We need a small underwater inspection drone for people who look at ship hulls, quay walls, fish pens and dams. One person should be able to carry it to the water, put it in by hand and fly it from a phone over a thin tether. They want steady video: it has to hang level on its own, move sideways along a wall, and not blow silt in front of the lens near the bottom. The built-in camera should look at least 25° up and down. On top it also needs an extra lamp and an extra camera in the usual 35 mm round size, both aimed by hand.

Targets: 305 m deep, water from -5 to +35 °C, salt or fresh, trimmed on the spot. Two hours at an average draw of 48 W, from a 14.8 V pack that suits our chargers and stays under the 100 Wh that airlines accept without asking. It should hold against a 1 m/s current. With everything on top, keep it within 550 x 300 x 420 mm and 10 kg. The tether is 4 mm thick, has two wires and breaks at 980 N; if it snags, the tether must go first. The carrying handle has to take 260 N. Underneath, customers bolt on grippers and skids of up to 1 kg in air, with four M4 screws on 26 x 14 mm, and these can see 100 N fore and aft.

We'll build about 300 a year. We assemble and test in-house and have a small machine shop. Outside we have the usual suppliers: castings, sheet metal, CNC work, plastic and rubber moulding, 3D printing, extrusions, foam cutting, circuit boards, cable assemblies and subsea connectors.

The designer's answer:

**What the brief asks of the structure**

At 305 m the water presses with 1025 × 9.81 × 305 = 3.07 MPa. The other cases are 980 N on the tether, 260 N on the handle, 100 N on the keel tool and a 1 m/s current. Positions below are y aft of the nose and z above the keel.

**1. A flooded fairing round small dry housings**
An open frame is simpler. Filling the allowed 300 × 420 mm, it drags about ½ × 1025 × 0.126 m² × 1² = 65 N at a drag coefficient of 1. A slim fairing shows about 0.06 m² and, at 0.8, drags 25 N. It also gives the tether less to snag on. Since the fairing floods, its skin carries no depth pressure.

**2. Level by weight, so four thrusters are enough**
The battery lies at z 47 and the foam fills the upper hull. With an estimated 29 mm between the centres of mass and buoyancy, the greatest righting moment is 8.9 × 9.81 × 0.029 = 2.5 N m. Roll and pitch need no motors. Two rear thrusters drive and steer, one tunnel moves the drone sideways and one vertical tube lifts it. Leaving out the tunnel would save a motor but lose the sideways pass along a wall.

To climb, the vertical tube draws from the top. A curved floor over the battery tube turns its outflow sideways, through two arches low on the flanks, instead of straight at the bottom.

**3. Housings that leave room for the water**
One long horizontal housing would cross the vertical tube, which is 83 mm across. The electronics therefore stand upright in the nose and the battery passes underneath.

A round upright housing wide enough for the 98 mm dome ring would be 98 mm deep. The milled keyhole-shaped body and its back plate take 66 mm, so the tunnel fits between them and the vertical tube. The price is flat walls:
- Front wall, 12 mm over a 70 mm span: 3.07 × 70² / (2 × 12²) = 52 MPa at its sides. In the middle, where a pocket for foam leaves 8 mm, it is 3.07 × 70² / (4 × 8²) = 59 MPa. Both figures are away from openings.
- Side walls, thinned to 6 mm to save weight: an estimated 120 MPa, to be proved in the pressure tank.
- Battery tube, at its thinnest ring of 2.25 mm: 3.07 × 33 / 2.25 = 45 MPa.

All are 6061-T6, hard enough to thread, good at leading heat away, and anodised. A zinc anode guards bare threads.

The polycarbonate dome is 4 mm thick. Its whole wall stands on metal: 3.07 × 35² / (35² − 31²) = 14 MPa lengthwise, and at most twice that round its straight foot. The light window is 15 mm thick and sees about 12 MPa.

**4. Thrusters that run wet**
Each outrunner has its stator and magnets sealed in epoxy and its shaft in two plastic sleeves, so there is no shaft seal to fail. A 76 mm propeller runs with 1 mm of tip clearance.

At 0.35 N m and 3,600 rpm the shaft gives 132 W. If half becomes useful flow through the blade ring, static thrust is (2 × 1025 × 0.00334 × 66²)^⅓ = 31 N. Two give 62 N against the hull's 25 N. On a sleeve's flange, 31 N over 75 mm² is 0.4 MPa. The rear propellers are of opposite hand, so their torques cancel.

**5. A pack sized by the airline and the two hours**
Twenty 18650 cells, four in series and five in parallel, hold 20 × 3.7 × 1.3 = 96.2 Wh. The controller limits the four drives to 48 A together; with the main board's 12 A that is 60 / 5 = 12 A a cell against a rating of 20 A.

**6. The camera tilts, not the drone**
A micro servo turns the camera ±30° in the dry space behind the dome. Its 0.18 N m becomes 0.18 × 36/20 = 0.32 N m at the cradle. The 14 g camera needs less than 0.01 N m, plus the drag of its ribbon.

**7. The tether pulls on steel**
A 2 mm stainless strap runs from the shackle, edge-on through the vertical tube's flow and then over and under the tunnel, to two steel pins at the plastic core's brackets, which are screwed to the housing. Each sloping leg carries 564 N over 6 × 2 mm, or 47 MPa; the eye sees 980 / 15.4 = 64 MPa. The 6 mm shackle pin, bearing mainly on the inner half of each eye, sees about 490 × 7.5 / 21.2 = 173 MPa. A slack loop keeps the pull off the plug.

**8. Trim, tools and accessories**
Two stainless weights slide into the keel. Together they weigh 213 g in water, the step between fresh and sea water. The tool mount clamps round the battery tube, flush with the keel, so the pressure wall needs no holes. On top, two M4 screws pinch two ball joints, one for each 35 mm body.

**Making it, 300 a year**
- Large skins, nose ring and rear grids: ABS, injection moulded. Thin double-curved shells must match along their seams.
- Thruster core, arms, ducts and handle: PA6-GF30, moulded, for stiffness.
- Propellers and dome: polycarbonate, moulded. The window is turned and polished.
- Small pieces with springs, undercuts or blind pockets: PA12, laser sintered, which needs no slides.
- Housings, rings and motor metalwork: 6061, milled or turned.
- Strap: laser-cut 316. Weights: milled 316. Shafts: turned and ground 316.
- Floats: milled closed-cell PVC, 0.25 g/cm³, which crushes at 5 MPa against 3.07.
- Bought: cells, motor windings and magnets, servo, cameras, computer, modem, connectors, O-rings and shackle.

**Cables**
Four motor cables leave through M10 connectors in the back plate; the rear pair runs inside the hollow arms. Three guest ports sit on the rear can. The depth sensor has its own type of plug inside, so a port's 20 V lead cannot be swapped with it.

**Assembly**
1. Fit light, dome, window and retaining rings to the main body.
2. Build the boards and camera on the back plate and close the body.
3. Wire the can on the bench, plug it in through the plate's opening, and bolt it on.
4. Add the battery flange, tube and keel mount, then the front float, the front cover and the foot of the top set.
5. Build motors, core, strap, handle and arms as one unit. Fix it to the back plate with four M4 screws and plug in its cables.
6. Fit the nose ring, floats, right side, left side and three cover screws.
7. Slide in weights and battery, close the lid, vacuum-test at its valve, and fit the tail cover.
8. Plug in the tether and fit the top set.

For service, one thumb screw frees the tail cover and a pin spanner opens the battery lid. Charging needs neither.

**Check against the brief**
- Size: met, 486 × 257 × 376 mm with the top set, within 550 × 300 × 420 mm.
- Mass: met, 8.9 kg of 10 kg.
- Phone: open, since the surface unit that links it to the tether isn't in the model yet.
- Pack: met, 14.8 V and 96.2 Wh. The charging socket takes 16.8 V at 2.5 A; the buyer must confirm that the chargers suit.
- Two hours: missed in the cold, to be tested with warm cells. On paper it is 96.2 / 48 = 2.0 h with new, warm cells. There is no reserve, so cold or aged cells will miss it. A question to the buyer: since 100 Wh caps any pack at 100 / 48 = 2.1 h, may a spare pack cover cold days?
- 305 m: the highest figure in the housing, 120 MPa, is half of 6061-T6's yield of 240 MPa; the openings and the pods' 3 mm glass still have to be worked out; pressure test to come. The depth sensor has to read 30.7 + 1 = 31.7 bar absolute, so it is a 100 bar type. A 30 bar one would stop at 298 m of sea water, or at 288 m if it counts the air's 1 bar.
- Water from -5 to +35 °C: to be tested.
- 1 m/s current: to be tested nose-on, where 62 − 25 = 37 N is left for about 15 m of tether across the flow. Missed broadside: about ½ × 1025 × 0.14 m² × 0.8 = 57 N against the tunnel's 31 N. Stronger thrusters are needed, unless the buyer can do with nose-on and little tether.
- Camera tilt: met at rest, ±30° against 25°; whether the nose ring edges into the picture at full tilt is to be tested.
- Extra lamp and camera: size and aim met, 35 mm bodies aimed by hand about 10° each way, less toward the hull. The lamp draws 28 W at 14.8 V, and a port's 20 V fuse passes only 20 × 0.35 = 7 W. So the right port also has a 14.8 V feed, on a pin that is free in the other ports. Its 4 A fuse lies above 28 / (4 × 3) = 2.3 A, the lamp's draw when the cells are down to 3 V.
- Tether: strap and shackle hold 980 N straight aft by calculation, at most 173 MPa against a yield of 205 MPa. The cable grip's 1 kN is only 2% more than the tether's, so a stronger one is needed. The grip, the strap's pins, the plastic brackets and a sideways pull need a proof load.
- Handle: if one leg takes all 260 N, it sees 260 / 32 = 8 MPa; the crown, the core and its brackets need a proof load.
- Keel tool: screw pattern met; clamp slip at 100 N to be tested. In sea water, a tool that weighs more than 213 g there must bring its own float; in fresh water the trim weights are already out, so any tool that sinks must.
- Trim, level and silt: to be tested in both waters, with and without a tool, and over a soft bottom. Level is missed in a dive, by about 12° at the capped thrust, and in a climb by up to as much, as shown below.
- Cost: not costed.

Two weak spots stay open. The centre of mass lies an estimated 52 mm ahead of the vertical thruster and of the handle's middle. So the drone hangs nose-down when carried there, and a dive pitches it: by about 12° at 10 N of thrust, which the camera tilt can cover, but with only 30 − 12 = 18° left on one side, short of 25°. A climb pitches it the other way, by up to as much. Full thrust would pitch it further than that: 31 × 0.052 / 2.5 = 0.64, the sine of 40°, past the camera's 30°. The controller therefore holds the vertical thruster to 2,000 rpm, or 31 × (2,000 / 3,600)² = 9.6 N, which slows dives and climbs; the angle is to be tested, and so is the climb, since the curved floor takes part of that lift, and all of it if the water leaves level: the outlet's angle must be worked out. The tube and handle must move toward the centre of mass, unless the buyer agrees to the pitching. The thrusters' sleeves are lubricated by water and must not run dry; a cut-out for that isn't in the model yet.

The model that follows has one pack and no spare. I need the buyer's answer on the spare pack before release, since cold cells miss the two hours, and the answers on the chargers, the current and the pitching.

design.py (build123d, millimetres) builds the pieces and their assembly, and ends with product, the parts list, where each made piece names the folder of its shop programs. Its other words: bodies: what moves as one, the first standing still; joins: how the copies of a body hold; joints: a tree, each at 0 in the pose drawn; holds_by: the pair that keeps a setting, or hand, or load; couples: gears, screws, belts and cables; cables: drawn only; order: each copy with the way it comes from, and how far; show: about six seconds of the product at work; slack: loose by nature, but captive; yearly: how many are made in a year; spec: the ratings, loads, sizes and flows of such a product; turn: leaves its place by turning; drives: what moves each axis; tools: tool points with their payload; balances: it walks, flies, swims or balances. Part 1 of 4:

FILE: design.py
"""X: toward the vehicle's left, y: aft from the nose, z: up from the keel."""

import math
from bisect import bisect
from functools import cache
from itertools import accumulate

from build123d import *


def ring_points(count, r, start=0):
    return [(r * math.cos(a := math.radians(start + 360 * k / count)), r * math.sin(a)) for k in range(count)]


# Axes
CAMERA_Z, DOME_Y = 268, 36
LIGHT_Z = 70
BATTERY_Z = 47
THRUST_Z = 168
REAR_X = 81
LATERAL_Y, VERTICAL_Y = 158, 241
BORE_R = 39  # of every duct, round a 76 mm propeller

# Hull. A station runs from the outer seam over the crease to the seam in the notch; the stations
# follow the crease from the upper tail round the nose to the lower tail.
WALL = 2.5
PAST = 3  # the surface runs on past the centre plane, which drafts the seam
NOSE_R = 58
KEEL_SLOPE = 0.01  # the stations run on below z = 0, where the keel is cut flat to stand on, with this draft
STATIONS = [  # seam (y, z), crease (y, z), notch (y, z), share of the width, lean, fullness of band, of flank
    ((455, 314), (478, 283), (477, 279), 0.00, 0.10, 4.0, 2.0),
    ((453, 315), (475, 283), (473, 271), 0.38, 0.16, 4.5, 2.0),
    ((445, 316), (464, 283), (463, 259), 0.69, 0.26, 5.0, 2.0),
    ((426, 320), (443, 284), (441, 246), 0.91, 0.34, 5.5, 2.0),
    ((390, 326), (404, 285), (402, 235), 0.99, 0.28, 5.0, 2.0),
    ((335, 333), (345, 287), (348, 227), 1.00, 0.16, 4.0, 2.2),
    ((270, 338), (280, 289), (310, 221), 1.00, 0.07, 3.4, 2.8),
    ((195, 342), (210, 291), (297, 214), 1.00, 0.03, 3.0, 4.0),
    ((120, 340), (148, 292), (293, 206), 1.00, 0.03, 2.6, 5.4),
    ((55, 335), (104, 290), (292, 199), 1.00, 0.03, 2.2, 6.4),
    ((6, 325), (78, 279), (292, 192), 1.00, 0.03, 2.0, 6.8),
    ((-12, 296), (64, 262), (292, 185), 1.00, 0.03, 2.0, 7.0),
    ((-7, 252), (55, 240), (292, 179), 1.00, 0.04, 2.0, 7.0),
    ((5, 205), (47, 208), (292, 173), 1.00, 0.05, 1.8, 7.0),
    ((7, 160), (44, 166), (292, 166), 1.00, 0.06, 1.8, 7.0),
    ((8, 112), (45, 122), (292, 158), 1.00, 0.06, 1.9, 7.0),
    ((12, 62), (50, 86), (292, 150), 1.00, 0.08, 2.2, 6.8),
    ((27, 20), (68, 62), (292, 141), 1.00, 0.18, 2.6, 6.4),
    ((72, -1), (106, 51), (292, 132), 1.00, 0.26, 3.0, 5.8),
    ((150, -5), (165, 48), (293, 123), 1.00, 0.28, 3.4, 4.6),
    ((230, -5), (230, 47), (298, 114), 1.00, 0.26, 3.6, 3.0),
    ((300, -5), (295, 46), (316, 106), 1.00, 0.24, 3.4, 2.0),
    ((360, -5), (355, 45), (356, 98), 1.00, 0.24, 3.2, 1.8),
    ((408, -2), (406, 45), (406, 89), 0.99, 0.22, 3.0, 1.8),
    ((443, 8), (443, 45), (443, 75), 0.90, 0.18, 2.6, 1.8),
    ((465, 22), (465, 45), (464, 62), 0.69, 0.14, 2.2, 1.9),
    ((475, 35), (476, 45), (475, 53), 0.38, 0.10, 2.0, 2.0),
    ((478, 42), (479, 45), (478, 48), 0.00, 0.10, 2.0, 2.0),
]
FLANK_Y = (30, 80, 140, 200, 260, 320, 400, 490)
FLANK = {  # half-widths at FLANK_Y, by height
    45: (60, 72, 79, 79, 74, 67, 54, 35),
    110: (59, 68, 72, 70, 66, 60, 49, 33),
    200: (58, 65, 69, 69, 66, 62, 53, 38),
    290: (56, 64, 69, 71, 69, 65, 56, 40),
}
# Fins: the (x, y, z) of the edge, and the slopes of the upper and the lower face.
RIDGE = ((42, 26, 304), (55, 46, 305), (66, 70, 306), (79, 110, 308), (88, 207, 309), (80, 300, 307), (66, 370, 305), (50, 415, 302), (36, 438, 300), (24, 450, 299))
RIDGE_SLOPES = (0.36, 0.6)
FRONT_FIN = ((55, 50, 38), (72, 72, 35), (83, 100, 33), (87, 131, 31), (83, 160, 30), (76, 177, 29), (68, 188, 28))
REAR_FIN = ((61, 299, 27), (69, 317, 27), (71, 350, 27), (68, 380, 26), (61, 405, 26), (49, 430, 26), (31, 450, 26))
FIN_SLOPES = (0.2, 0.2)
# The waist, a shallow recess round the grille and the arm's foot
WAIST = ((61, 200), (59, 220), (54, 242), (46, 262), (32, 278), (16, 287), (0, 289))
WAIST_R, WAIST_BLENDS = 43, (6, 3)  # its blends at the rim and on the floor
GRILLE_R, GRILLE_HUB_R, GRILLE_VANES, GRILLE_DEPTH = 39, 12, 17, 6
FOOT_Y, FOOT_HALF = 207, 39  # the arm's foot: its front end and half its height
# Openings
BEZEL_R, BEZEL_SEAT, NOSE_SWEEP = 55.5, 15, 10
SURROUND_R = 46
INTAKE_SIZE, INTAKE_CORNER = 106, 38
SLOTS_Y, SLOT_LENGTH, SLOT_WIDTH, SLOT_LIP = (40, 134, 429), 28, 13, 1.2
HANDLE_Y, HANDLE_LENGTH, HANDLE_WIDTH, HANDLE_TOP = 241, 170, 22, 354
GATE_PAD = (154, 341.8)  # y and top of a pad for the covers' gate
FRONT_Y, FRONT_Z = 27, (124, 197)  # the front cover's rear edge, bottom and top
CHARGE_Y, CHARGE_Z, CHARGE_FLOOR, CHARGE_RAMP, CHARGE_BLEND = 133, 266, 59, 8, 2
CAP_R, CAP_LENGTH, CAP_THREAD, CAP_FLUTES = 9.5, 13, 8, 16
CAP_DISC, CHARGE_REACH, CHARGE_NOSE = (10.5, 3), 17, 7.5  # the socket's nose presses the cap's rubber disc by a sixth
FLUTE = (4, CAP_R + 1.35, 3)  # diameter, its circle, where it ends
# Seams in side view, (y, z)
CHIN_SEAM = ((26, 71), (38, 75), (52, 77))
BUMPER_SEAM = ((52, 77), (66, 65), (85, 54), (110, 48), (145, 45), (180, 45), (195, 50), (200, 66), (203, 85), (213, 99), (232, 106), (256, 107))
ARCH_SEAM = ((256, 107), (270, 102), (278, 88), (282, 68), (287, 52), (297, 44))
COVER_END, TAIL_SEAM_Z, TAIL_END = 251, 43, 473
ARCH = ((222, -6), (214, 16), (205, 42), (204, 66), (208, 84), (217, 95), (234, 101), (254, 102), (267, 97), (274, 84), (278, 64), (283, 40), (284, 18), (279, -6))
SLEEVE_R = 36.5  # the outlet's floor, round the battery tube
BOND, GAP = 0.08, 0.3  # half of a glued and of an open seam
# The three cover screws: (y, z), where the head bears, where the bosses end
TOP_SCREW, TAIL_SCREW, LOW_SCREW = ((134, 329), 21, SLOT_WIDTH / 2), ((431, 268), 8, 0), ((288, 92), 4, 0)
BEZEL_PEG_Y = 21
TETHER_Y, TETHER_Z, TETHER_MOUTH, TETHER_NECK = 307, 241, 216, (230, 234)  # the tether's socket: where its lead leaves, its face, its groove
LAP, LAP_T, TAIL_LAP_Y = 6, 2, (312, 436)  # a bumper's lip behind its cover
PEG_D, PEG_LENGTH, PEG_BOSS_D = 3, 4, 5.8  # pegs that locate two half shells
TAIL_PEGS, TAIL_BUMPER_PEGS = ((335, 90), (440, 63)), ((345, 8.5), (446, 20))
BALLAST_Y, BALLAST_SIZE, BALLAST_NECK, BALLAST_STEP = (236, 265), (76, 27, 8), 23, 3  # together 213 g in water, the step from fresh to sea water
KEEL_Y, KEEL_SIZE, KEEL_Z, KEEL_WALL, KEEL_SLIT, KEEL_SCREW_Z = 150, (36, 24), 0.6, 2.5, 1.5, 6.5  # the mount for a gripper or a skid
KEEL_HOLES = [(x * 13, y * 7) for x in (1, -1) for y in (1, -1)]
NOSE_CATCH = (37, 44, 22.5, 25)  # y and z of the arm that holds the halves together under the light
BAY_Y, BAY_TOP, TAIL_RIB_Y = (220.5, 280.5), 11, 305
FLOAT_Y, FLOAT_FOOT, LOWER_FLOAT_X = (28, 462), BATTERY_Z, 29  # the foam lies as high and as far aft as lets the vehicle float level
FLOAT_INSET, FLOAT_R = 3.1, 6  # from the outside; its inside corners

# Pressure hull, for 305 m
FRONT, BACK, PLATE_T, FRONT_WALL = 46, 100, 12, 12  # y of the main body's faces; thicknesses
HEAD_R, SPINE_R, RIM = 52, 41, 11
BROW_R, HEAD_FLANGE = 49, 13  # the head ahead of its flange
FRONT_POCKET, FRONT_POCKET_DEPTH = (-26, 26, 120, 208, 10.5), 4
LOBE_T, LOBE_DEPTH = 22, 12  # the lobe round the battery plug
SIDE_WALL, HEAD_WALL, UNDERCUT_TOP, UNDERCUT_D = 6, 4, 200, 40  # ahead of the rim a disc cutter thins the walls, but for the neck's: 120 MPa at 305 m
REGISTER, REGISTER_Z, REGISTER_PLAY = (2.5, 2.5), (100, 222), 0.1  # width and height of the back plate's two ribs, on which the side walls lean
GROOVE_W, GROOVE_DEPTH, GROOVE_LAND = 2.8, 1.5, 1.5  # for a 2 mm cord
SEAL_OUT = GROOVE_DEPTH - 1  # from the face to the middle of the cord
DOME_R, DOME_WALL, DOME_FLANGE_R, FLANGE_T = 35, 4, 40.5, 4
DOME_HOLE_R, DOME_SCREW_R, DOME_RING_R, DOME_RING_T = 30, 44.5, 49, 8
DOME_SEAL_R = DOME_R + 0.5 + GROOVE_W / 2  # under the flange, so that the whole wall stands on metal: 14 MPa at 305 m
WINDOW_R, WINDOW_FLANGE_R, WINDOW_T, WINDOW_SEAL_R, WINDOW_SCREW_R, WINDOW_RING_T = 30, 33, 15, 30.5, 37, 8  # 12 MPa in the window at 305 m
RING_GAP = 0.3  # a retaining ring bears on the flange, not on the body
LED_R, LED_DEPTH, LED_RING_R, LED_PLUG_D, LED_PAD_T = 26, 6, 17, 20, 0.3
LED_SCREWS = [(x * 11, z * 19.5) for x in (1, -1) for z in (1, -1)]
EAR_X, EAR_T, EARS_Z = 44, 8, (138, 183)
CAN_R, CAN_WALL, CAN_LENGTH, CAN_FLOOR, CAN_SEAL_R, CAN_PILOT, JOINT_T = 44.5, 5, 43, 10, 43.4, (41, 1.5), 6
CAN_FLAT, CAN_SIDE, CAN_SIDE_WALL, CHARGE_SEAT_D, PLATE_HOLE_D = 43, 42.5, 6.5, 20, 56
PORTS = [(x, 15) for x in (-22, 0, 22)]  # on the can's floor, from its axis
CAN_ENTRIES = [(-26, -8), (26, -8)]  # tether, depth sensor
CABLE_REACH, CABLE_NOSE, CABLE_PLUG = 6, 6, 16  # the connectors of thrusters and tether
MOUNT_SCREW_X, MOUNT_SCREW_Y = 7.5, 150
TUBE_R, TUBE_BORE_R, TUBE_LENGTH = 33, 29, 290
PLUG_SEAL, PLUG_LENGTH, PLUG_R, PLUG_BORE_R = 8, 18, 30.7, 26.5  # the threaded plugs at both ends of the battery tube
PLUG_THREAD, SOCKET_SEAL_R, SOCKET_PILOT, LID_T, LID_BOSS = (60, 1.5), 31.4, (28.5, 1.5), 8, 12
PILOT_PLAY, LEAD_IN = 0.3, 0.5  # under a spigot, in its recess; a chamfer
RIM_R = SPINE_R - 4
CAN_SCREWS = [((HEAD_R - 4) * math.cos(a), CAMERA_Z + (HEAD_R - 4) * math.sin(a)) for a in map(math.radians, (-25, 20, 65, 115, 160, 205))]
CAN_LOW_SCREWS = [(x * (HEAD_R - 4) * math.sin(math.radians(20)), CAMERA_Z - (HEAD_R - 4) * math.cos(math.radians(20))) for x in (1, -1)]
SOCKET_SCREWS = [(x, BATTERY_Z + z) for x, z in ring_points(8, RIM_R) if z < 1]
SOCKET_TOP_SCREWS = [(x, BATTERY_Z + z) for x, z in ring_points(4, RIM_R, 45) if z > 1]
RIM_SCREWS = [(x * RIM_R, z) for x in (1, -1) for z in (84, 118, 151, 185, 219)]
MOTOR_ENTRIES = [(x * 15, z) for z in (115, 98) for x in (1, -1)]
BRACKETS_Z, BRACKET_SCREW_Y = (132, 204), 106
PLUG_SLOT, XT90, XT90_NOSE, XT90_PIN, XT90_PITCH = (22, 11.4), (21, 10.6), (18.4, 8, 10), 4.5, 11
XT90_PLAY = 0.7  # left between plug and socket when the pack is on its seat
GUIDE_PINS, GUIDE_PIN, PIN_REACH = [(x * 12, BATTERY_Z + 14) for x in (1, -1)], (4, 22), 12  # they enter the pack before its socket meets the plug
ANODE_SIZE, ANODE_R = (20, 5), 19.5

# Electronics and battery
BOARD_T = 1.6
DRIVE_SIZE, DRIVES_Z, DRIVE_POST_X = (56, 48), (149, 198), 24
GAP_PAD, GAP_PAD_Y = (35, 20), -7  # under the bridges, from the board's middle
CHIP_PAD = (28, 15)
PHASE_PADS, SUPPLY_PADS, WIRE_HOLE_D, HEAVY_HOLE_D = [(x, -20.8) for x in (-12.5, 0, 12.5)], [(7.6, 20.5), (0, 20.5)], 2.15, 3
POWER_SIZE, POWER_CORNER, POWER_Z, POWER_PAD_Y = 56, 6, 63, 4
POWER_HOLES = [(x * reach, y) for reach, y in ((19, BATTERY_Z - POWER_Z), (24, 23.5)) for x in (1, -1)]
POWER_LEGS = [(x * XT90_PITCH / 2, BATTERY_Z - POWER_Z) for x in (1, -1)]
POWER_PADS = [[(x, y) for y in (17, 24)] for x in (15, 5, -5, -15)]  # plus and minus of each drive
POWER_FEED = [(24.5, 6), (24.5, 13)]  # of the main board
MAIN_R, MAIN_POST, MAIN_SUPPLY = 39, 22.5, [(4, -33), (-4, -33)]
MODULE_SIZE, MODULE_POST = (40, 55), (16.5, 24)
COMPUTER_CHIPS = ((-6, 0, 15, 15, 1.6), (8.5, 0, 10, 14, 1.6), (0, 21, 24, 5, 4))  # x, y, length, width, height
MODEM_CHIPS = ((0, 0, 12, 12, 1.4), (0, 14, 10, 10, 5), (0, -20, 12, 5, 5))
SHORT_POST, LONG_POST, TALL_POST = 6, 15, 30
MODULE, SECTOR_TEETH, PINION_TEETH, GEAR_X, GEAR_W = 1, 36, 20, 15.5, 4
SERVO_Y = DOME_Y + MODULE * (SECTOR_TEETH + PINION_TEETH) / 2
SERVO_X, SERVO_HOLES, PINION_SEAT, BACKLASH = 4.2, (-19.2, 8.6), (4.7, 2.5), 0.15
CRADLE_X, CAMERA_BOARD, CAMERA_HOLE, PIN_SEAT, PIVOT_D = 20, 26, 10, (2.9, 5), 3.2
CELL_D, CELL_LENGTH, CELL_RING, LINK_T, GROUPS = 18.4, 65, 15.85, 0.3, 4
PACK_R, SLEEVE_WALL, PACK_HEAD, PACK_TAIL, CAP_SPIGOT = 26, 0.7, 22, 8, 6
GROUP_LENGTH = CELL_LENGTH + 2 * LINK_T
PACK_Y = BACK + PLATE_T - SOCKET_PILOT[1] - PILOT_PLAY  # the pack's head is seated on the floor of the back plate's recess
PACK_CELLS = GROUPS * GROUP_LENGTH
PACK_LENGTH = PACK_HEAD + PACK_CELLS + PACK_TAIL
PACK_RINGS_Z, PACK_RING_T, PAD_R, PAD_T, PAD_ROOM, PAD_VENT_D = (30, 264), 6, (6, 26), 5, 3.3, 7

# Thrusters. Motor sizes run along the shaft from the base's mounting face
BASE_R, BASE_T, BASE_PILOT, STEM_R, STEM_END = 17.5, 6, (7, 2), 6, 26.9
SHAFT_D, SHAFT_END_D, SHAFT_TAIL, SHAFT_FLAT, COLLAR_R, COLLAR_T = 4.97, 4.08, 10, 2.1, 6, 6
SHAFT_FLAT_END = 6 - SHAFT_TAIL
STATOR_R, STATOR_Z, ROTOR_Z, BELL_Z = 14, (7, 26), (8, 31), (28, 33)
MOTOR_SCREWS, MOTOR_LEAD, PROP_SCREW_R, MOTOR_FLOOR = ring_points(3, 12), (-12, 0), 9.5, 3
ROTOR_VENT_D, ROTOR_VENTS = 4.5, ring_points(2, 8.5, 90)  # through bell and hub: the air leaves the rotor, and water reaches its bushes
MOTOR_CABLE_D, LEAD_SLOT, PLUG_WAY_D = 6.3, 6.6, 14  # three cores of 1.5 mm2; a slot that it is laid into; a hole that passes its plug
PROP_R, PROP_HUB_R, PROP_Z, PROP_PITCH, BLADES = 38, 19.5, (10, 35.5), 72, 3
BLADE = ((15, 10.5, 3.2), (22, 14, 2.8), (29, 17, 2.4), (35, 16, 2.0), (39, 11, 1.6))  # radius, half of the width, thickness
VERTICAL_Z, STRUT, SPIDER_TURN = 244, (4, 8), 30
VERTICAL_LEAD, LATERAL_LEAD_X = (205, 110), 24  # where the tunnel motors' leads leave the core
CORE_WALL, TUBE_FOOT, BELL_Z0, GRID_Z, GRID_SEAT_R, TUNNEL_END = 2.5, 85, 298, 292, 40.5, 54.3
GRID_TAB, GRID_BARB, GRID_CATCH = (12, 1.2, 12.8), 0.9, 9.2  # a tab's width, thickness and length; its barb, and how far under the seat that begins
BELL = ((298, 40.6, 2), (304, 42, 2), (310, 45.4, 2.15), (316, 50, 2.45), (324, 52.3, 2.8), (334, 52.5, 2.85), (346, 52.5, 2.85))  # z, half-width, fullness
CORE_SCREWS = ((193, 105), (193, 250), (288, 250), (288, 109))
HANDLE_CROWN = ((0.3, 342), (4, 344), (12, 348), (24, 351.5), (45, 353.5), (85, HANDLE_TOP), (119, 352.5), (139, 348.5), (154, 342.5), (164, 337.5), (169.7, 334.5))  # from its front end, z
HANDLE_BOLTS_Y, HANDLE_BOLT_Z, LEG_T = (176, 306), 320, 4
ARM_SCREWS_Y, ARM_SCREW_Z, ARM_HOLE_D, ARM_BLEND = (224, 235), 43, 3.3, 6
ARM_TAB_X, ARM_TAB_T, ARM_TAB_EDGE, ARM_SHELF = 45.5, 3.5, 4.5, (1.2, 4.4)  # a tab under the cover, and how far its shelf lies within the foot's edge
ARM_RIBS, ARM_RIB_T = ((54, 20, 55), (56, 15, 66), (56, 15, 70)), 2.4  # under the shelf: the x and z of each one's knee, and its x at the parting
CORE_RIB = (45, VERTICAL_Y - 2, 2)  # radius, centre and thickness of the ribs that carry the arms' bosses
SPINE_X, LUG_X, LUG_R, LUG_HOLE_D = 2.2, 5.3, 7, 7  # half of the core's spine, and of the lug with the arms' leaves on it: 1.4 less than the shackle's jaw in all
SPINE_BOLT_Y, SPINE_BOLT_Z, SPINE_EDGE = 293.5, 27, 4.2  # two bolts clamp the arms on the spine, so that the shackle swings free
SHACKLE_Y, SHACKLE_D, SHACKLE_JAW, SHACKLE_EYE_D, SHACKLE_BOW = 296.5, 6, 12, 12.5, 21
STRAP_T, STRAP_W, STRAP_EYE_R = 2, 6, 5  # the steel frame between the core's halves that takes the tether's pull
STRAP_PINS, STRAP_KNEES = ([(y, THRUST_Z + up * rise) for up in (1, -1)] for y, rise in ((124, 40), (202, 54)))
STRAP_PIN = (4, 20)
ARM = (  # in plan: leading edge, middle, trailing edge; half of the height
    ((44, 212), (28, 244), (12, 276), 36),
    ((56, 212), (48, 249), (16, 283), 34),
    ((62, 217), (54, 251), (27, 284), 29.5),
    ((68, 224), (58, 255), (37, 284), 27),
    ((78, 240), (64, 264), (46, 286), 25.5),
    ((88, 260), (72, 276), (53, 291), 23.5),
    ((96, 282), (78, 290), (59, 298), 21),
    ((100, 306), (81, 306), (62, 306), 19),
)
ARM_END, ARM_NECK, ARM_PEGS = 305, (16.4, 17), ((76, 255), (55, 281))
HUB_SCREW_Z, HUB_SCREW_TURN, HUB_PILOT_D, NECK_WALL = 10.5, 45, 2.4, 4.2  # two screws on the inboard side hold a duct on its arm
HUB_R, HUB_LENGTH = 19, 33
DUCT_R, DUCT_END_R, DUCT_Z, DUCT_BORE = 47.5, 45.7, (38, 83), (43, 43.7)
CAGE_RIBS, GRID_SPOKES, GRID_T, GRID_SCREW_R, TAIL_CONE = 12, 12, 3, 42.3, 107

# Top accessory set
BAR_Y, BAR_Z, BAR_SIZE, BAR_SCREW_X, BALL_X, BALL_R, NECK_D = 104, 353, (65, 16, 16), 22, 29, 5, 6.8
STEM_SCREWS = ((130, BAR_Z), (139, BAR_Z))
POD_X, POD_R, LAMP_Y, LAMP_LENGTH, EYE_Y, EYE_LENGTH = 26, 17.5, 82, 40, 66, 72
POD_THREAD, POD_NOSE, POD_BORE_R, POD_SEAL_R, GLASS = (32, 1), 10, 11.5, 13.3, (30, 3)
LAMP_DEPTH, EYE_DEPTH = 15, 50

DRAFT = math.tan(math.radians(1))
LOW = (Align.CENTER, Align.CENTER, Align.MIN)
LEFT, RIGHT, AFT, FORE, UP, DOWN = (1, 0, 0), (-1, 0, 0), (0, 1, 0), (0, -1, 0), (0, 0, 1), (0, 0, -1)


def block(x0, x1, y0, y1, z0, z1):
    return Solid.make_box(x1 - x0, y1 - y0, z1 - z0, Plane((x0, y0, z0)))


def rod(start, end, d, d_end=None):
    """A cylinder, or a cone that ends in d_end, between two points."""
    way = Vector(end) - Vector(start)
    plane = Plane(start, z_dir=way)
    return Solid.make_cone(d / 2, d_end / 2, way.length, plane) if d_end else Solid.make_cylinder(d / 2, way.length, plane)


def outline(*runs):
    """A closed wire in the XY plane: each run is a point or the points of a spline, and straight lines join them."""
    runs = [[Vector(*p) for p in (run if isinstance(run[0], (tuple, list)) else [run])] for run in runs]
    edges = []
    for run, after in zip(runs, runs[1:] + runs[:1]):
        if len(run) > 1:
            edges.append(Edge.make_spline(run))
        if (run[-1] - after[0]).length > 1e-6:
            edges.append(Edge.make_line(run[-1], after[0]))
    return Wire(edges)


def beside(points, by):
    """The points moved to the left of their line."""
    line = [complex(*p) for p in points]
    ways = [line[min(k + 1, len(line) - 1)] - line[max(k - 1, 0)] for k in range(len(line))]
    return [((q := p + 1j * by * way / abs(way)).real, q.imag) for p, way in zip(line, ways)]


def across(*levels):
    """A ruled loft along x through (x, side view) pairs."""
    return Solid.make_loft([Plane.YZ.offset(x) * wire for x, wire in levels], ruled=True)


def upright(wire, z0, z1):
    return Solid.extrude(Face(Pos(Z=z0) * wire), (0, 0, z1 - z0))


def rounded_box(y0, y1, z0, z1, r):
    corners = [(y0, z0, 0), (y1, z0, 0), (y1, z1, 0), (y0, z1, 0)]
    face = Face(Wire.make_polygon(corners))
    return face.fillet_2d(r, face.vertices()).outer_wire()


def one(shape):
    """The largest solid of a cut."""
    return max(Compound(shape if isinstance(shape, list) else [shape]).solids(), key=lambda s: s.volume)


def blended(body, r, *spots):
    """A fillet along the run of edges that lies nearest to each spot."""
    return body.fillet(r, [min(body.edges(), key=lambda edge: (edge @ 0.5 - Vector(spot)).length) for spot in spots])


# ---------------------------------------------------------------- hull form


@cache
def fair(xs, ys):
    """The natural cubic spline through ys at xs, as a function."""
    h = [b - a for a, b in zip(xs, xs[1:])]
    bend = [0.0] * len(xs)
    for _ in range(30):
        for i in range(1, len(h)):
            kink = (ys[i + 1] - ys[i]) / h[i] - (ys[i] - ys[i - 1]) / h[i - 1]
            bend[i] = (6 * kink - h[i - 1] * bend[i - 1] - h[i] * bend[i + 1]) / (2 * (h[i - 1] + h[i]))

    def at(x):
        i = min(max(bisect(xs, x) - 1, 0), len(h) - 1)
        b = (x - xs[i]) / h[i]
        a = 1 - b
        return a * ys[i] + b * ys[i + 1] + ((a**3 - a) * bend[i] + (b**3 - b) * bend[i + 1]) * h[i] ** 2 / 6

    return at


def flank(y, z):
    """The flank's half-width before it rounds off into the notch."""
    shares = [fair(tuple(FLANK), tuple(float(i == k) for i in FLANK))(z) for k in FLANK]
    return sum(share * fair(FLANK_Y, row)(y) for share, row in zip(shares, FLANK.values()))


def evenly(points, count):
    run = [0, *accumulate(math.dist(a, b) for a, b in zip(points, points[1:]))]
    out = []
    for k in range(count + 1):
        s = run[-1] * k / count
        i = min(bisect(run, s) - 1, len(run) - 2)
        t = (s - run[i]) / (run[i + 1] - run[i])
        out.append(tuple(a + (b - a) * t for a, b in zip(points[i], points[i + 1])))
    return out


def station(s, inset):
    """The section at station s: the band from the seam to the crease, and the flank from there to the notch."""
    last = len(STATIONS) - 1
    columns = [fair(tuple(range(last + 1)), c) for c in zip(*[(*a, *b, *c, *rest) for a, b, c, *rest in STATIONS])]
    here, before, after = ([c(v) for c in columns] for v in (s, max(s - 0.3, 0), min(s + 0.3, last)))
    seam, crease, notch = (complex(*here[k:k + 2]) for k in (0, 2, 4))
    seam_way, notch_way = (complex(*after[k:k + 2]) - complex(*before[k:k + 2]) for k in (0, 4))
    tip = 1 / (1 + (min(s, last - s) / 2.2) ** 4)
    seam += inset * (1j * seam_way / abs(seam_way) - 0.6 * tip * (s < last / 2))
    notch -= inset * 1j * notch_way / abs(notch_way)
    crease -= inset * 1.25 * tip
    share, lean, band_power, flank_power = here[6:]

    def with_nose(p, width, left):
        """The square of the half-width at p, where the camera's nacelle is blended in."""
        body = ((width + PAST - inset) * min(share, 1.003)) ** 2 * left
        r = NOSE_R - inset * 1.4
        nose = (r + PAST) ** 2 * (1 - ((p.imag - CAMERA_Z) / r) ** 2 - ((p.real - 8) / (38 if p.real < 8 else 110)) ** 2)
        blend = 400 + 3400 * min(max((CAMERA_Z - p.imag) / 60, 0), 1) ** 2
        return max(body, nose) + max(blend - abs(body - nose), 0) ** 3 / (6 * blend**2)

    widest = flank(crease.real, crease.imag)
    band = lambda u: with_nose(crease + (seam - crease) * u, widest, (1 - lean * u) ** 2 * (1 - u**band_power))
    side = lambda u: with_nose(p := crease + (notch - crease) * u, flank(p.real, p.imag), 1 - u**flank_power)
    low, high = 1, 2
    for _ in range(24):
        low, high = ((low + high) / 2, high) if band((low + high) / 2) > 0 else (low, (low + high) / 2)
    edges = []
    for squared, end, reach, count, way in ((band, seam, low, 14, -1), (side, notch, 1, 20, 1)):
        steps = [reach * math.sin(k * math.pi / 160) for k in range(81)]
        spots = [crease + (end - crease) * u for u in steps]
        line = [(math.sqrt(max(squared(u), 0)) * (u < reach) - PAST, p.real, p.imag) for u, p in zip(steps, spots)]
        edges.append(Edge.make_spline(evenly(line, count)[::way], parameters=list(range(count + 1))))
    return Wire(edges)


@cache
def hull(inset=0):
    """The left half of the bare hull, or of what lies inset inside it."""
    skin = Shell.make_loft([station(k / 2, inset) for k in range(2 * len(STATIONS) - 1)])
    stock = across(*((x, Wire.make_polygon([(-60, low := inset + x * KEEL_SLOPE), (540, low), (540, 380), (-60, 380)])) for x in (-inset / 4, 120)))
    parts = Compound(stock.split(skin, keep=Keep.ALL)).solids()
    return min(parts, key=lambda s: s.bounding_box(optimal=False).size.X)


def fin(edge, slopes, back=0, depth=26, nose=1.2):
    """A wedge with a round nose, lofted along its edge; most of it lies inside the hull."""
    (up, down), sections = slopes, []
    xs, ys, zs = zip(*edge)
    for k in range(17):
        y = ys[0] + (ys[-1] - ys[0]) * (1 - math.cos(k * math.pi / 16)) / 2
        x, z = fair(ys, xs)(y), fair(ys, zs)(y)
        tip, root = x - back, x - depth - back / 4
        top, bottom = (Vector(tip - nose, y, z + way * nose) for way in (1, -1))
        run = tip - nose - root
        corners = [top, top + Vector(-run, 0, run * up), bottom + Vector(-run, 0, -run * down), bottom]
        sections.append(Wire([*(Edge.make_line(a, b) for a, b in zip(corners, corners[1:])), Edge.make_three_point_arc(bottom, (tip - 0.3, y, z), top)]))
    return Solid.make_loft(sections)


def waist_line(inset):
    """The waist in plan, from the grille to the centre plane."""
    return [(WAIST[0][0] - inset, WAIST[0][1]), *beside([*WAIST, (-WAIST[-2][0], WAIST[-2][1])], inset)[1:-1]]


def waist_curve(inset, z=0):
    return Edge.make_spline([(x, y, z) for x, y in waist_line(inset)], tangents=[(0, 1, 0), (-1, 0, 0)])


def waist_body(inset):
    curve = waist_curve(inset)
    corners = [curve @ 1, (-9, (curve @ 1).Y), (-9, 60), ((curve @ 0).X, 60), curve @ 0]
    return upright(Wire([curve, *Wire.make_polygon(corners, close=False).edges()]), 80, 260)


def waist_recess(inset):
    def slot(r):
        top, low = (LATERAL_Y, THRUST_Z + r), (LATERAL_Y, THRUST_Z - r)
        ends = Wire.make_polygon([low, (310, low[1]), (310, top[1]), top], close=False)
        return Wire([Edge.make_three_point_arc(top, (LATERAL_Y - r, THRUST_Z), low), *ends.edges()])

    floor = WAIST[0][0]
    return across((-5, slot(WAIST_R - 1.5 + inset)), (floor - 2 - inset / 2, slot(WAIST_R - 0.5 + inset)), (floor + 18, slot(WAIST_R + 19 + inset * 1.45))).cut(waist_body(inset))


@cache
def form(inset=0):
    """The hull with its ridge and its waist."""
    with BuildPart() as body:
        add(hull(inset))
        add(fin(RIDGE, RIDGE_SLOPES, inset * 1.9))
        add(waist_recess(inset), mode=Mode.SUBTRACT)
    return body.solid()


def nose_trim(back=0):
    """All that lies ahead of the bezel's rim, which sweeps back at the sides."""
    rim = [(x, back + NOSE_SWEEP * (x / 56) ** 2) for x in range(-70, 71, 14)]
    return upright(outline(rim, (70, -70), (-70, -70)), FRONT_Z[1] + 6, 345)


def handle_plan(grow=0):
    half, width = HANDLE_LENGTH / 2 + grow, HANDLE_WIDTH / 2 + grow
    side = [(width * (1 - abs(t) ** 5) ** 0.5, HANDLE_Y + half * t) for t in (-1, -0.97, -0.9, -0.75, -0.5, 0, 0.5, 0.75, 0.9, 0.97, 1)]
    return Wire(Edge.make_spline([Vector(*p) for p in side + [(-x, y) for x, y in side[-2:0:-1]]], periodic=True))


def intake_plan(size, corner):
    return rounded_box(-size / 2, size / 2, VERTICAL_Y - size / 2, VERTICAL_Y + size / 2, corner)


def light_hole():
    return rod((0, -10, LIGHT_Z), (0, 38, LIGHT_Z), 2 * (SURROUND_R + BOND))


def top_slots(grow=0):
    half, reach = SLOT_WIDTH / 2 + grow, SLOT_LENGTH / 2 + grow
    return [upright(rounded_box(-half, half, y - reach, y + reach, half - 1), 308, 390) for y in SLOTS_Y]


def top_openings():
    bezel = rod((0, -50, CAMERA_Z), (0, BEZEL_SEAT, CAMERA_Z), 2 * BEZEL_R)
    return [upright(intake_plan(INTAKE_SIZE, INTAKE_CORNER), 318, 390), upright(handle_plan(GAP), 322, 391), bezel]


def side_prism(view):
    """A side view drawn through the half hull."""
    return Solid.extrude(Face(Plane.YZ.offset(-5) * view), (101, 0, 0))


def foot_end(grow):
    """The round front end of the arm's foot in side view, from below."""
    turns = [k * math.pi / 12 for k in range(13)]
    return [(FOOT_Y + 26 - (26 + grow) * abs(math.sin(t)) ** 0.9 * (0 < t < 3.1), THRUST_Z - (FOOT_HALF + grow) * math.cos(t)) for t in turns]


def cover_view():
    foot = foot_end(GAP)
    chin, seam = beside(CHIN_SEAM, BOND), beside(BUMPER_SEAM, BOND)
    return outline((-50, chin[0][1]), chin[:-1] + seam[:1], seam, (COVER_END - GAP, foot[0][1]), foot, (320, foot[-1][1]), (500, 215), (500, 380), (-50, 380))


def front_view(grow):
    return rounded_box(-40, FRONT_Y + grow, FRONT_Z[0] - grow, FRONT_Z[1] + grow, 14)


def charge_recess(inset):
    view = lambda grow: rounded_box(CHARGE_Y - 13 - grow, CHARGE_Y + 51 + grow, CHARGE_Z - 14 - grow, CHARGE_Z + 14 + grow, 13 + grow)
    recess = across((CHARGE_FLOOR - inset, view(inset * 0.7)), (CHARGE_FLOOR + 16, view(4 + inset)))
    return recess.rotate(Axis((CHARGE_FLOOR, CHARGE_Y, 0), (0, 0, 1)), -CHARGE_RAMP)


def screw_well(screw, inset, open_top=False):
    """The well through which a cover screw's head goes in."""
    (y, z), seat, _ = screw
    r = 4.6 + inset
    if not open_top:
        return rod((seat - inset, y, z), (80, y, z), 2 * r, 2 * r + 3)
    view = lambda r: rounded_box(y - r, y + r, z - r, z + 30, r - 0.1)
    return across((seat - inset, view(r)), (70, view(r + 3)))


@cache
def waisted():
    """The form with the blends of its waist, which both sides share."""
    floor, (rim, foot) = WAIST[0][0], WAIST_BLENDS
    body = blended(form(0), rim, (floor + 7, LATERAL_Y - WAIST_R - 8, THRUST_Z))
    return blended(body, foot, (floor, LATERAL_Y - WAIST_R, THRUST_Z))


@cache
def cover_form(inset, left):
    """The form with the hollows that only one side has."""
    hollows = [screw_well(TOP_SCREW, inset, True), screw_well(TAIL_SCREW, inset)] if left else [charge_recess(inset)]
    return one((form(inset) if inset else waisted()).cut(*hollows))


def cover_outside(left):
    """With the top slots and the blends."""
    body = cover_form(0, left)
    if not left:
        body = blended(body, CHARGE_BLEND, *((x, CHARGE_Y + 18, CHARGE_Z + 15) for x in (CHARGE_FLOOR + 2, CHARGE_FLOOR + 11)))
    return blended(one(body.cut(*top_slots())), SLOT_LIP, *((SLOT_WIDTH / 2, y, HANDLE_TOP - 10 - y / 20) for y in SLOTS_Y))


@cache
def grille():
    """Curved vanes round an open hub, in the floor of the waist."""
    face = WAIST[0][0]
    back = face - GRILLE_DEPTH

    def vane(half):
        line = [(r * math.cos(a), r * math.sin(a)) for r, a in ((GRILLE_HUB_R - 1, 0), (19, 0.04), (29, 0.2), (GRILLE_R + 0.8, 0.45))]
        return outline(beside(line, half), beside(line, -half)[::-1])

    with BuildPart() as vanes:
        add(rod((back, 0, 0), (face - 0.5, 0, 0), 2 * GRILLE_R + 4.6, 2 * GRILLE_R + 4.2))
        add(rod((back, 0, 0), (face, 0, 0), 2 * GRILLE_R - 0.6, 2 * GRILLE_R - 0.2), mode=Mode.SUBTRACT)
        add(rod((back, 0, 0), (face - 0.2, 0, 0), 2 * GRILLE_HUB_R + 0.4, 2 * GRILLE_HUB_R))
        add([across((back, vane(0.95)), (face - 0.7, vane(0.75))).rotate(Axis.X, 360 * k / GRILLE_VANES) for k in range(GRILLE_VANES)])
        add(rod((back, 0, 0), (face, 0, 0), 2 * GRILLE_HUB_R - 3.6, 2 * GRILLE_HUB_R - 3.2), mode=Mode.SUBTRACT)
    return Pos(0, LATERAL_Y, THRUST_Z) * vanes.solid()


def grille_hole():
    return rod((40, LATERAL_Y, THRUST_Z), (90, LATERAL_Y, THRUST_Z), 2 * GRILLE_R + 0.4)


def tether_hole():
    return upright(rounded_box(-19, 7, TETHER_Y - 7, TETHER_Y + 7, 6.9), 205, TETHER_Z)


def keel_window():
    width, length = (size / 2 + GAP for size in KEEL_SIZE)
    corners = [(x, KEEL_Y + way * (length + (width - x) * DRAFT)) for x, way in ((-2, -1), (width, -1), (width, 1), (-2, 1))]
    return upright(Wire.make_polygon(corners), -5, 8)


def seam_strip(seam, low, high, more=0):
    """A strip beside a seam in side view, longer by more at both ends, drawn through the half hull."""
    ends = [end + more * (end - near) / abs(end - near) for end, near in ((complex(*seam[i]), complex(*seam[k])) for i, k in ((0, 1), (-1, -2)))]
    line = [(ends[0].real, ends[0].imag), *seam[1:-1], (ends[1].real, ends[1].imag)]
    return side_prism(outline(beside(line, low), beside(line, high)[::-1]))


@cache
def lap_backing(seam):
    """Thickens a bumper's wall along its seam."""
    return one((hull(WALL / 2) & seam_strip(seam, -LAP, LAP + 2, 3)).cut(hull(WALL + LAP_T)))


@cache
def lap(seam):
    """What stays of that beyond the seam: a lip that is glued behind the cover's wall."""
    return hull(WALL + BOND) & seam_strip(seam, -LAP / 2, LAP)


def peg(at, male):
    """A peg, or the tube that takes it, from a parting at z = 0 of at up to the shell's wall."""
    cone = lambda d, way: at * rod((0, 0, -5), (0, 0, 60), d - 0.1 * way, d + 1.2 * way)
    return cone(PEG_D, 1) if male else cone(PEG_BOSS_D, 1).cut(cone(PEG_D + 0.15, -1))


def peg_tip(at):
    return at * rod((0, 0, 1), (0, 0, -PEG_LENGTH), PEG_D - 0.05, PEG_D - 0.25)


def cover_bosses(left):
    """Inner bosses of the cover screws, and the peg that holds the bezel."""
    bosses = [rod((BEZEL_R - 5, BEZEL_PEG_Y, CAMERA_Z), (BEZEL_R + 1.5, BEZEL_PEG_Y, CAMERA_Z), 3.6, 3.9)]
    for (y, z), seat, end in (TOP_SCREW, TAIL_SCREW):
        reach = seat - 1 if left else 70
        bosses.append(rod((end, y, z), (reach, y, z), 9.4, 9.4 + (reach - end) * DRAFT * 1.4))
    (y, z), seat, end = TOP_SCREW
    bosses.append(across((end, rounded_box(y - 1, y + 1, z, z + 20, 0.1)), (40, rounded_box(y - 1.5, y + 1.5, z, z + 20, 0.1))) & block(0, seat - 1 if left else 40, 0, 500, 0, 400))
    return bosses


def cover_holes(left):
    holes = []
    for (y, z), seat, end in (TOP_SCREW, TAIL_SCREW):
        if left:
            holes.append(rod((end - 1, y, z), (seat + 1, y, z), 4.8, 4.4))
        else:
            holes += [rod((end - 1, y, z), (end + 9, y, z), 5), rod((end + 9, y, z), (60, y, z), 4.9, 3.9) & cover_form(WALL, left)]
    return holes

@cache
def side_cover(left):
    """A side cover, drawn on the left."""
    with BuildPart() as room:
        add(cover_form(WALL, left))
        add([nose_trim(3), *cover_bosses(left)], mode=Mode.SUBTRACT)
    with BuildPart() as cover:
        add(cover_outside(left))
        add(side_prism(cover_view()), mode=Mode.INTERSECT)
        add(room.part, mode=Mode.SUBTRACT)
        add([nose_trim(), *top_openings(), light_hole(), grille_hole(), tether_hole(), *cover_holes(left)], mode=Mode.SUBTRACT)
        add(side_prism(front_view(GAP)), mode=Mode.SUBTRACT)
        add([grille() if left else grille().mirror(Plane.XY.offset(THRUST_Z)), block(0, 2.4, GATE_PAD[0] - 1.4, GATE_PAD[0] + 1.4, GATE_PAD[1] - 1.5, GATE_PAD[1])])
        if not left:
            add(rod((40, CHARGE_Y, CHARGE_Z), (70, CHARGE_Y, CHARGE_Z), 21), mode=Mode.SUBTRACT)
    return one(cover.part)


def make_left_cover():
    return side_cover(True)


def make_right_cover():
    return side_cover(False).mirror(Plane.YZ)


def outlet(inset):
    """The arch through which the vertical thruster blows, down to the sleeve round the battery tube."""
    arch = across((-5, outline(beside(ARCH, inset - 1.6))), (95, outline(beside(ARCH, inset + 0.6))))
    r = SLEEVE_R - inset
    keel = Wire.make_polygon([(r, 0, BATTERY_Z), (r, 0, -20), (-r, 0, -20), (-r, 0, BATTERY_Z)], close=False)
    sleeve = Wire([Edge.make_three_point_arc((-r, 0, BATTERY_Z), (0, 0, BATTERY_Z + r), (r, 0, BATTERY_Z)), *keel.edges()])
    return arch.cut(Solid.extrude(Face(sleeve), (0, 400, 0)))


def low_fin(edge, inset):
    return fin(edge, FIN_SLOPES, inset * 2.2, nose=1.2 - inset * 0.22)


def ballast_bay(inset):
    """The keel's bay for the ballast rail."""
    view = lambda grow: rounded_box(BAY_Y[0] - grow, BAY_Y[1] + grow, -20, BAY_TOP + grow * 0.8, 1)
    return across((-5, view(inset)), (70, view(inset + 0.7)))


@cache
def bumper_form(inset):
    with BuildPart() as body:
        add(hull(inset) & block(-9, 120, -60, 320, -20, 124))
        add(low_fin(FRONT_FIN, inset))
        add(outlet(inset), mode=Mode.SUBTRACT)
        add(ballast_bay(inset * 0.8), mode=Mode.SUBTRACT)
    return one(body.part)


def tube_way():
    return rod((0, VERTICAL_Y, TUBE_FOOT - 0.4), (0, VERTICAL_Y, 140), 2 * (BORE_R + CORE_WALL + 0.3))


LUG_Z = BATTERY_Z + TUBE_R + 0.6
LAP_SEAM = BUMPER_SEAM[1:6]
TAIL_LAP_SEAM = tuple((TAIL_LAP_Y[0] + (TAIL_LAP_Y[1] - TAIL_LAP_Y[0]) * k / 3, TAIL_SEAM_Z) for k in range(4))


def low_lug(left):
    """The lug of the third cover screw, which the battery cover hides."""
    (y, z), seat, _ = LOW_SCREW
    view = outline((274, LUG_Z), (y + 9, LUG_Z), (y + 9, z + 6), (y - 5, z + 6), (y - 5, LUG_Z + 2.4), (274, LUG_Z + 2.4))
    lug = Solid.extrude(Face(Plane.YZ * view), (seat, 0, 0))
    if not left:
        lug = lug.fuse(rod((1, y + 1, z), (8.5, y + 1, z), 10, 9.7))
    return lug.cut(rod((-1, y + 1, z), (10, y + 1, z), 4.5 if left else 5))


@cache
def bare_bumper():
    chin, seam, rear = beside(CHIN_SEAM, -BOND), beside(BUMPER_SEAM, -BOND), beside(ARCH_SEAM, -GAP)
    view = outline((-50, chin[0][1]), chin[:-1] + seam[:1], seam, seam[-1:] + rear[1:], (rear[-1][0], -15), (-50, -15))
    rib = across(*((x, rounded_box(274.5, 284, LUG_Z - grow, LUG_Z + 2.4 + grow, 0.1)) for x, grow in ((0, 0.02), (70, 1.15))))  # carries the lug
    with BuildPart() as bumper:
        add(bumper_form(0))
        add(bumper_form(WALL).cut(rib, lap_backing(LAP_SEAM)), mode=Mode.SUBTRACT)
        add(side_prism(view).fuse(lap(LAP_SEAM)), mode=Mode.INTERSECT)
        add([light_hole(), tube_way(), keel_window()], mode=Mode.SUBTRACT)
    return one(bumper.part)


def bumper(left):
    with BuildPart() as piece:
        add(bare_bumper())
        add(low_lug(left))
    return one(piece.part)


def make_left_bumper():
    return bumper(True)


def make_right_bumper():
    return bumper(False).mirror(Plane.YZ)


@cache
def tail_form(inset):
    """The lower tail, with its flat end for the thumb screw."""
    end = TAIL_END - inset * 1.2
    with BuildPart() as body:
        add(hull(inset) & upright(outline((-9, 240), (120, 240), (120, end - 3.6), (-9, end + 0.27)), -20, 140))
        add(low_fin(REAR_FIN, inset))
        add(waist_recess(inset), mode=Mode.SUBTRACT)
    return one(body.part)


def thumb_hole():
    return rod((0, TAIL_END - 9, BATTERY_Z), (0, TAIL_END + 9, BATTERY_Z), 6.6)


@cache
def tail_shell(left):
    """Half of the battery cover, with the rib that rides on the battery tube; water passes over and under the tube. The left half has the pegs."""
    view = lambda half: rounded_box(TAIL_RIB_Y - half, TAIL_RIB_Y + half, -9, 130, 0.1)
    rib = across((-2, view(0.6)), (75, view(1.6))).cut(rod((0, 250, BATTERY_Z), (0, 400, BATTERY_Z), 2 * TUBE_R + 0.8), block(-9, 10, 250, 400, -20, 140))
    pegs = [peg(abeam(0, y, z), left) for y, z in TAIL_PEGS + TAIL_BUMPER_PEGS]
    with BuildPart() as shell:
        add(tail_form(0))
        add(tail_form(WALL).cut(rib, *pegs), mode=Mode.SUBTRACT)
        add(thumb_hole(), mode=Mode.SUBTRACT)
        if left:
            add([peg_tip(abeam(0, y, z)) for y, z in TAIL_PEGS + TAIL_BUMPER_PEGS])
    return one(shell.part)


@cache
def battery_cover(left):
    seam, top, low = beside(ARCH_SEAM, GAP), THRUST_Z - FOOT_HALF - GAP, TAIL_SEAM_Z + BOND
    view = outline((COVER_END + GAP, top), (seam[0][0] + GAP, seam[0][1]), [(seam[0][0] + GAP, seam[0][1]), *seam[1:]], (seam[-1][0], low), (500, low), (500, top))
    return one(tail_shell(left) & side_prism(view))


def make_left_battery_cover():
    return battery_cover(True)


def make_right_battery_cover():
    return battery_cover(False).mirror(Plane.YZ)


@cache
def battery_bumper(left):
    with BuildPart() as piece:
        add(tail_shell(left))
        add(lap_backing(TAIL_LAP_SEAM))
        add(block(-9, 96, ARCH_SEAM[-1][0] + GAP, 500, -15, TAIL_SEAM_Z - BOND).fuse(lap(TAIL_LAP_SEAM)), mode=Mode.INTERSECT)
    return one(piece.part)


def make_left_battery_bumper():
    return battery_bumper(True)


def make_right_battery_bumper():
    return battery_bumper(False).mirror(Plane.YZ)


def make_front_cover():
    """The nose panel, screwed from behind to the main body's ears."""
    posts = [rod((EAR_X, 14, z), (EAR_X, FRONT, z), 6.7, 5.6) for z in EARS_Z]
    with BuildPart() as half:
        add(hull(0) & side_prism(front_view(-GAP)))
        add(hull(WALL), mode=Mode.SUBTRACT)
        add([post & hull(WALL / 2) for post in posts])
        add([rod((EAR_X, 26, z), (EAR_X, FRONT, z), 1.8, 2.4) for z in EARS_Z], mode=Mode.SUBTRACT)
        mirror(about=Plane.YZ)
    return one(half.part)


def hoop(r, y, sweep=lambda turn: 0):
    """A ring about the y axis at y, which sweep(angle from the top) may bend out of its plane."""
    turns = [2 * math.pi * k / 24 for k in range(24)]
    return Wire(Edge.make_spline([Vector(r * math.sin(t), y + sweep(t), r * math.cos(t)) for t in turns], periodic=True, parameters=list(range(25))))


def funnel(*hoops):
    return Solid.make_loft([hoop(*h) for h in hoops], ruled=True)


def bezel_sweep(turn):
    return NOSE_SWEEP * (0.93 * math.sin(turn)) ** 2


def bare_bezel():
    with BuildPart() as bezel:
        add(rod((0, -2, 0), (0, BEZEL_SEAT - 0.2, 0), 2 * BEZEL_R - 1, 2 * BEZEL_R - 0.4))
        add(rod((0, 10, 0), (0, 25, 0), 107, 106.6))
        add(Pos(Z=-CAMERA_Z) * nose_trim(-0.5), mode=Mode.SUBTRACT)
        add(funnel((50.6, -8), (50, 0.6, bezel_sweep), (38.6, 17.5), (37.6, 21), (34, 21.5), (33.8, 24)), mode=Mode.SUBTRACT)
        add(funnel((51.4, 40), (51, 4, bezel_sweep), (41, 19.5), (40, 23.6), (20, 23.7)), mode=Mode.SUBTRACT)
        add(rod((0, 23.6, 0), (0, 40, 0), 84), mode=Mode.SUBTRACT)
    return one(bezel.part)


def make_bezel():
    with BuildPart() as bezel:
        add(bare_bezel())
        add([rod((x * 48, BEZEL_PEG_Y, 0), (x * 60, BEZEL_PEG_Y, 0), 4) for x in (1, -1)], mode=Mode.SUBTRACT)
    return bezel.part


@cache
def surround():
    """Half of the black funnel in front of the light window."""
    sweep = lambda turn: 13.5 * math.sin(turn / 2) ** 2 + 8 * math.sin(turn) ** 2 + 3 * math.sin(turn / 2) ** 8
    at = Pos(Z=LIGHT_Z)
    with BuildPart() as half:
        add(hull(0) & rod((0, -5, LIGHT_Z), (0, FRONT - WINDOW_RING_T - 2, LIGHT_Z), 2 * (SURROUND_R - BOND)))
        add(block(-9, BOND, -20, 60, 0, 130), mode=Mode.SUBTRACT)
        add(at * funnel((43.6, -8), (43.4, 9, sweep), (WINDOW_R + 0.5, 32.5), (WINDOW_R + 0.4, 40)), mode=Mode.SUBTRACT)
        add(at * funnel((44.2, 42), (44, 11.6, sweep), (WINDOW_R + 2, 34), (WINDOW_R + 1.9, 41)).cut(funnel((20, 30), (20, 50))), mode=Mode.SUBTRACT)
    return one(half.part)


def make_left_surround():
    """With a sprung arm, whose barb lets go when the covers are swung open."""
    front, rear, low, top = NOSE_CATCH
    barb = outline((12, low), (12, top), (-5.1, top), (-6, top + 1.3), (-6.6, top + 1.3), (-10, top - 0.6), (-10, low))
    with BuildPart() as half:
        add(surround())
        add(block(11, 16, front - 3.5, rear, low, top + 3.8))
        add(Solid.extrude(Face(Plane.XZ.offset(-front) * barb), (0, rear - front, 0)))
    return one(half.part)


def make_right_surround():
    """With the bar that the barb catches."""
    front, rear, _, top = NOSE_CATCH
    with BuildPart() as half:
        add(surround())
        add(block(0.2, 5, front - 5, rear, top + 0.3, top + 3.3))
    return one(half.part).mirror(Plane.YZ)


def softened(solid):
    return solid.fillet(FLOAT_R, [edge for edge in solid.edges() if edge.is_closed or len(solid.faces()) == 6])


def float_pockets():
    """What the side floats leave free, open toward the centre plane; a ball mill cuts them."""
    hollows = [  # depth, then y and z
        (SPINE_R + 1.5, 20, 118, 30, 275), (45, 20, 117, 216, 262), (SPINE_R + 1.6, 74, 124, 30, 82),  # pressure hull
        (50.5, 19, 62, 128, 193), (9, 18, 58, 300, 360), (9, 409, 449, 296, 360),  # ears, and the front and rear slots
        *((50, 96, 122, z - 14, z + 14) for z in BRACKETS_Z), *((45.5, 108, 150, z - 11, z + 11) for z in BRACKETS_Z),
        (14.5, 111, 135, 195, 219), (8, 112, 212, 200, 230), (15.5, 183, 211, 94, 264), (56, 214, 245, 200, 221),  # core
        (25, 119, 186, 303, 360), (38, 149, 198, 246, 297), (28, 178, 205, 276, 330), (17, 160, 332, 306, 361),  # mount, ports and handle
        (15, 275, 297, 210, 293), (16, 289, 321, 205, 252), (43, 174, 216, 232, 268), (30, 270, 314, 233, 250), (41, 262, 296, 233, 250),  # the tether's socket and lead
        (48, 170, 214, 103, 134),  # motor leads
    ]
    drums = [(BATTERY_Z, TUBE_R + 1, 100, 220), (BATTERY_Z, TUBE_R + KEEL_WALL + 1.5, KEEL_Y - 17, KEEL_Y + 17)]
    drums += [(CAMERA_Z, BROW_R + 1, 21, 100), (CAMERA_Z, HEAD_R + 1.5, 82, 124), (CAMERA_Z, CAN_R + 1, 100, 161)]
    tubes = [(BORE_R + CORE_WALL + 2, 190, 306), (BORE_R + CORE_WALL + 3, 288, 312), (53, TETHER_Z - 7.5, TETHER_Z + 7.5)]
    return [
        *(softened(block(-20, *hollow)) for hollow in hollows),
        *(softened(rod((0, y0, z), (0, y1, z), 2 * r)) for z, r, y0, y1 in drums),
        *(softened(rod((0, VERTICAL_Y, z0), (0, VERTICAL_Y, z1), 2 * r)) for r, z0, z1 in tubes),
        intake_bell(CORE_WALL + 0.4),  # a close fit, which locates the float
    ]


def float_scoops():
    """What they leave free on the outside: the waist, the charging recess or spare cable, the bumper's lip and the cover screws."""
    def slot(r):
        top, low = (LATERAL_Y, THRUST_Z + r), (LATERAL_Y, THRUST_Z - r)
        return Wire([Edge.make_three_point_arc(top, (LATERAL_Y - r, THRUST_Z), low), *Wire.make_polygon([low, (330, low[1]), (330, top[1]), top], close=False).edges()])

    r, seam = WAIST_R + 3.5, [(32, 88), (50, 75), *LAP_SEAM, (205, 45)]
    groove = Solid.make_loft([Plane((flank(y, z) + 15.2, y, z - 5), x_dir=LEFT, z_dir=AFT) * Wire.make_circle(25) for y, z in seam])
    window = lambda y0, y1, half, r: rounded_box(CHARGE_Y + y0, CHARGE_Y + y1, CHARGE_Z - half, CHARGE_Z + half, r)
    return [
        across((-5, slot(r)), (56, slot(r)), (86, slot(r + 30))), groove, side_prism(window(-22, 17, 21, 18)),
        softened(block(55, 99, CHARGE_Y - 4, CHARGE_Y + 62, CHARGE_Z - 22, CHARGE_Z + 22)),
        side_prism(rounded_box(TOP_SCREW[0][0] - 13, TOP_SCREW[0][0] + 13, 319, 370, FLOAT_R)),
        side_prism(rounded_box(TAIL_SCREW[0][0] - 12, TAIL_SCREW[0][0] + 12, 210, TAIL_SCREW[0][1] + 11, 11)),
    ]


@cache
def side_foam():
    """Rigid closed-cell foam that fills the cover; it is milled from two blocks, which are glued together at the waist."""
    front, rear = FLOAT_Y
    view = outline((front, 350), (front, 134), (FRONT, FLOAT_FOOT), (197, FLOAT_FOOT), (197, THRUST_Z), (rear, THRUST_Z), (rear, 350))
    foam = side_prism(view)
    for cut in (block(-9, 0.3, 0, 500, -9, 400), *float_pockets()):  # before the hull's surface, which slows each cut
        foam = one(foam.cut(cut))
    foam = one(hull(FLOAT_INSET) & foam)
    for cut in float_scoops():
        foam = one(foam.cut(cut))
    return foam


def side_float(x, z0, z1):
    with BuildPart() as piece:
        add(side_foam())
        add(block(x, 120, 0, 500, z0, z1), mode=Mode.INTERSECT)
    return piece.solid()


@cache
def make_left_float():
    return side_float(-9, THRUST_Z + BOND, 400)


@cache
def make_left_lower_float():
    return side_float(LOWER_FLOAT_X, -9, THRUST_Z - BOND)


def make_right_float():
    return make_left_float().mirror(Plane.YZ)


def make_right_lower_float():
    return make_left_lower_float().mirror(Plane.YZ)


FRONT_FLOAT, FRONT_FLOAT_Z = [(-40, 25), (-22, 15.5), (0, 11), (22, 15.5), (40, 25)], (118, 210)


def front_pocket(play=0):
    x0, x1, z0, z1, r = FRONT_POCKET
    return Face(rounded_box(x0 + play, x1 - play, z0 + play, z1 - play, r - play))


def make_front_float():
    """Its boss sits in the main body's front pocket."""
    with BuildPart() as foam:
        add(upright(outline(FRONT_FLOAT, (FRONT_FLOAT[-1][0], FRONT - BOND), (FRONT_FLOAT[0][0], FRONT - BOND)), *FRONT_FLOAT_Z))
        add(Solid.extrude(Plane.XZ.offset(1 - FRONT) * front_pocket(0.3), (0, FRONT_POCKET_DEPTH + 0.8, 0)))
    return foam.part


# ---------------------------------------------------------------- thruster core, handle, arms


def oval(half, power, z):
    turns = [2 * math.pi * (k + 0.5) / 24 + math.pi for k in range(24)]
    bent = lambda v: math.copysign(abs(v) ** (2 / power), v)
    points = [Vector(half * bent(math.cos(t)), VERTICAL_Y + half * bent(math.sin(t)), z) for t in turns]
    return Wire(Edge.make_spline(points, periodic=True, parameters=list(range(25))))


def intake_bell(grow):
    rows = [(z - grow * 0.5 * (300 < z < 320), half + grow, power) for z, half, power in BELL]
    return Solid.make_loft([oval(half, power, z) for z, half, power in rows])


def over_foot(rise):
    """All that lies over the tube's foot, which has draft."""
    return across(*((x, rounded_box(150, 330, TUBE_FOOT + rise + x * DRAFT, 400, 1)) for x in (-60, 60)))


def core_bores(grow=0):
    """The water's ways through the thruster core."""
    axis = lambda z: (0, VERTICAL_Y, z)
    return [
        rod(axis(TUBE_FOOT), axis(BELL_Z0 + 1), 2 * (BORE_R + grow)) & over_foot(CORE_WALL - grow),
        rod(axis(GRID_Z), axis(BELL_Z0 + 0.2), 2 * (GRID_SEAT_R + grow)),
        rod(axis(GRID_Z - GRID_TAB[2] - 0.4), axis(GRID_Z - GRID_CATCH), 2 * (BORE_R + GRID_BARB + 0.2 + grow)),
        intake_bell(grow),
        rod((-3, LATERAL_Y, THRUST_Z), (TUNNEL_END + 3, LATERAL_Y, THRUST_Z), 2 * (BORE_R + grow) + 1, 2 * (BORE_R + grow) - 0.1),
    ]
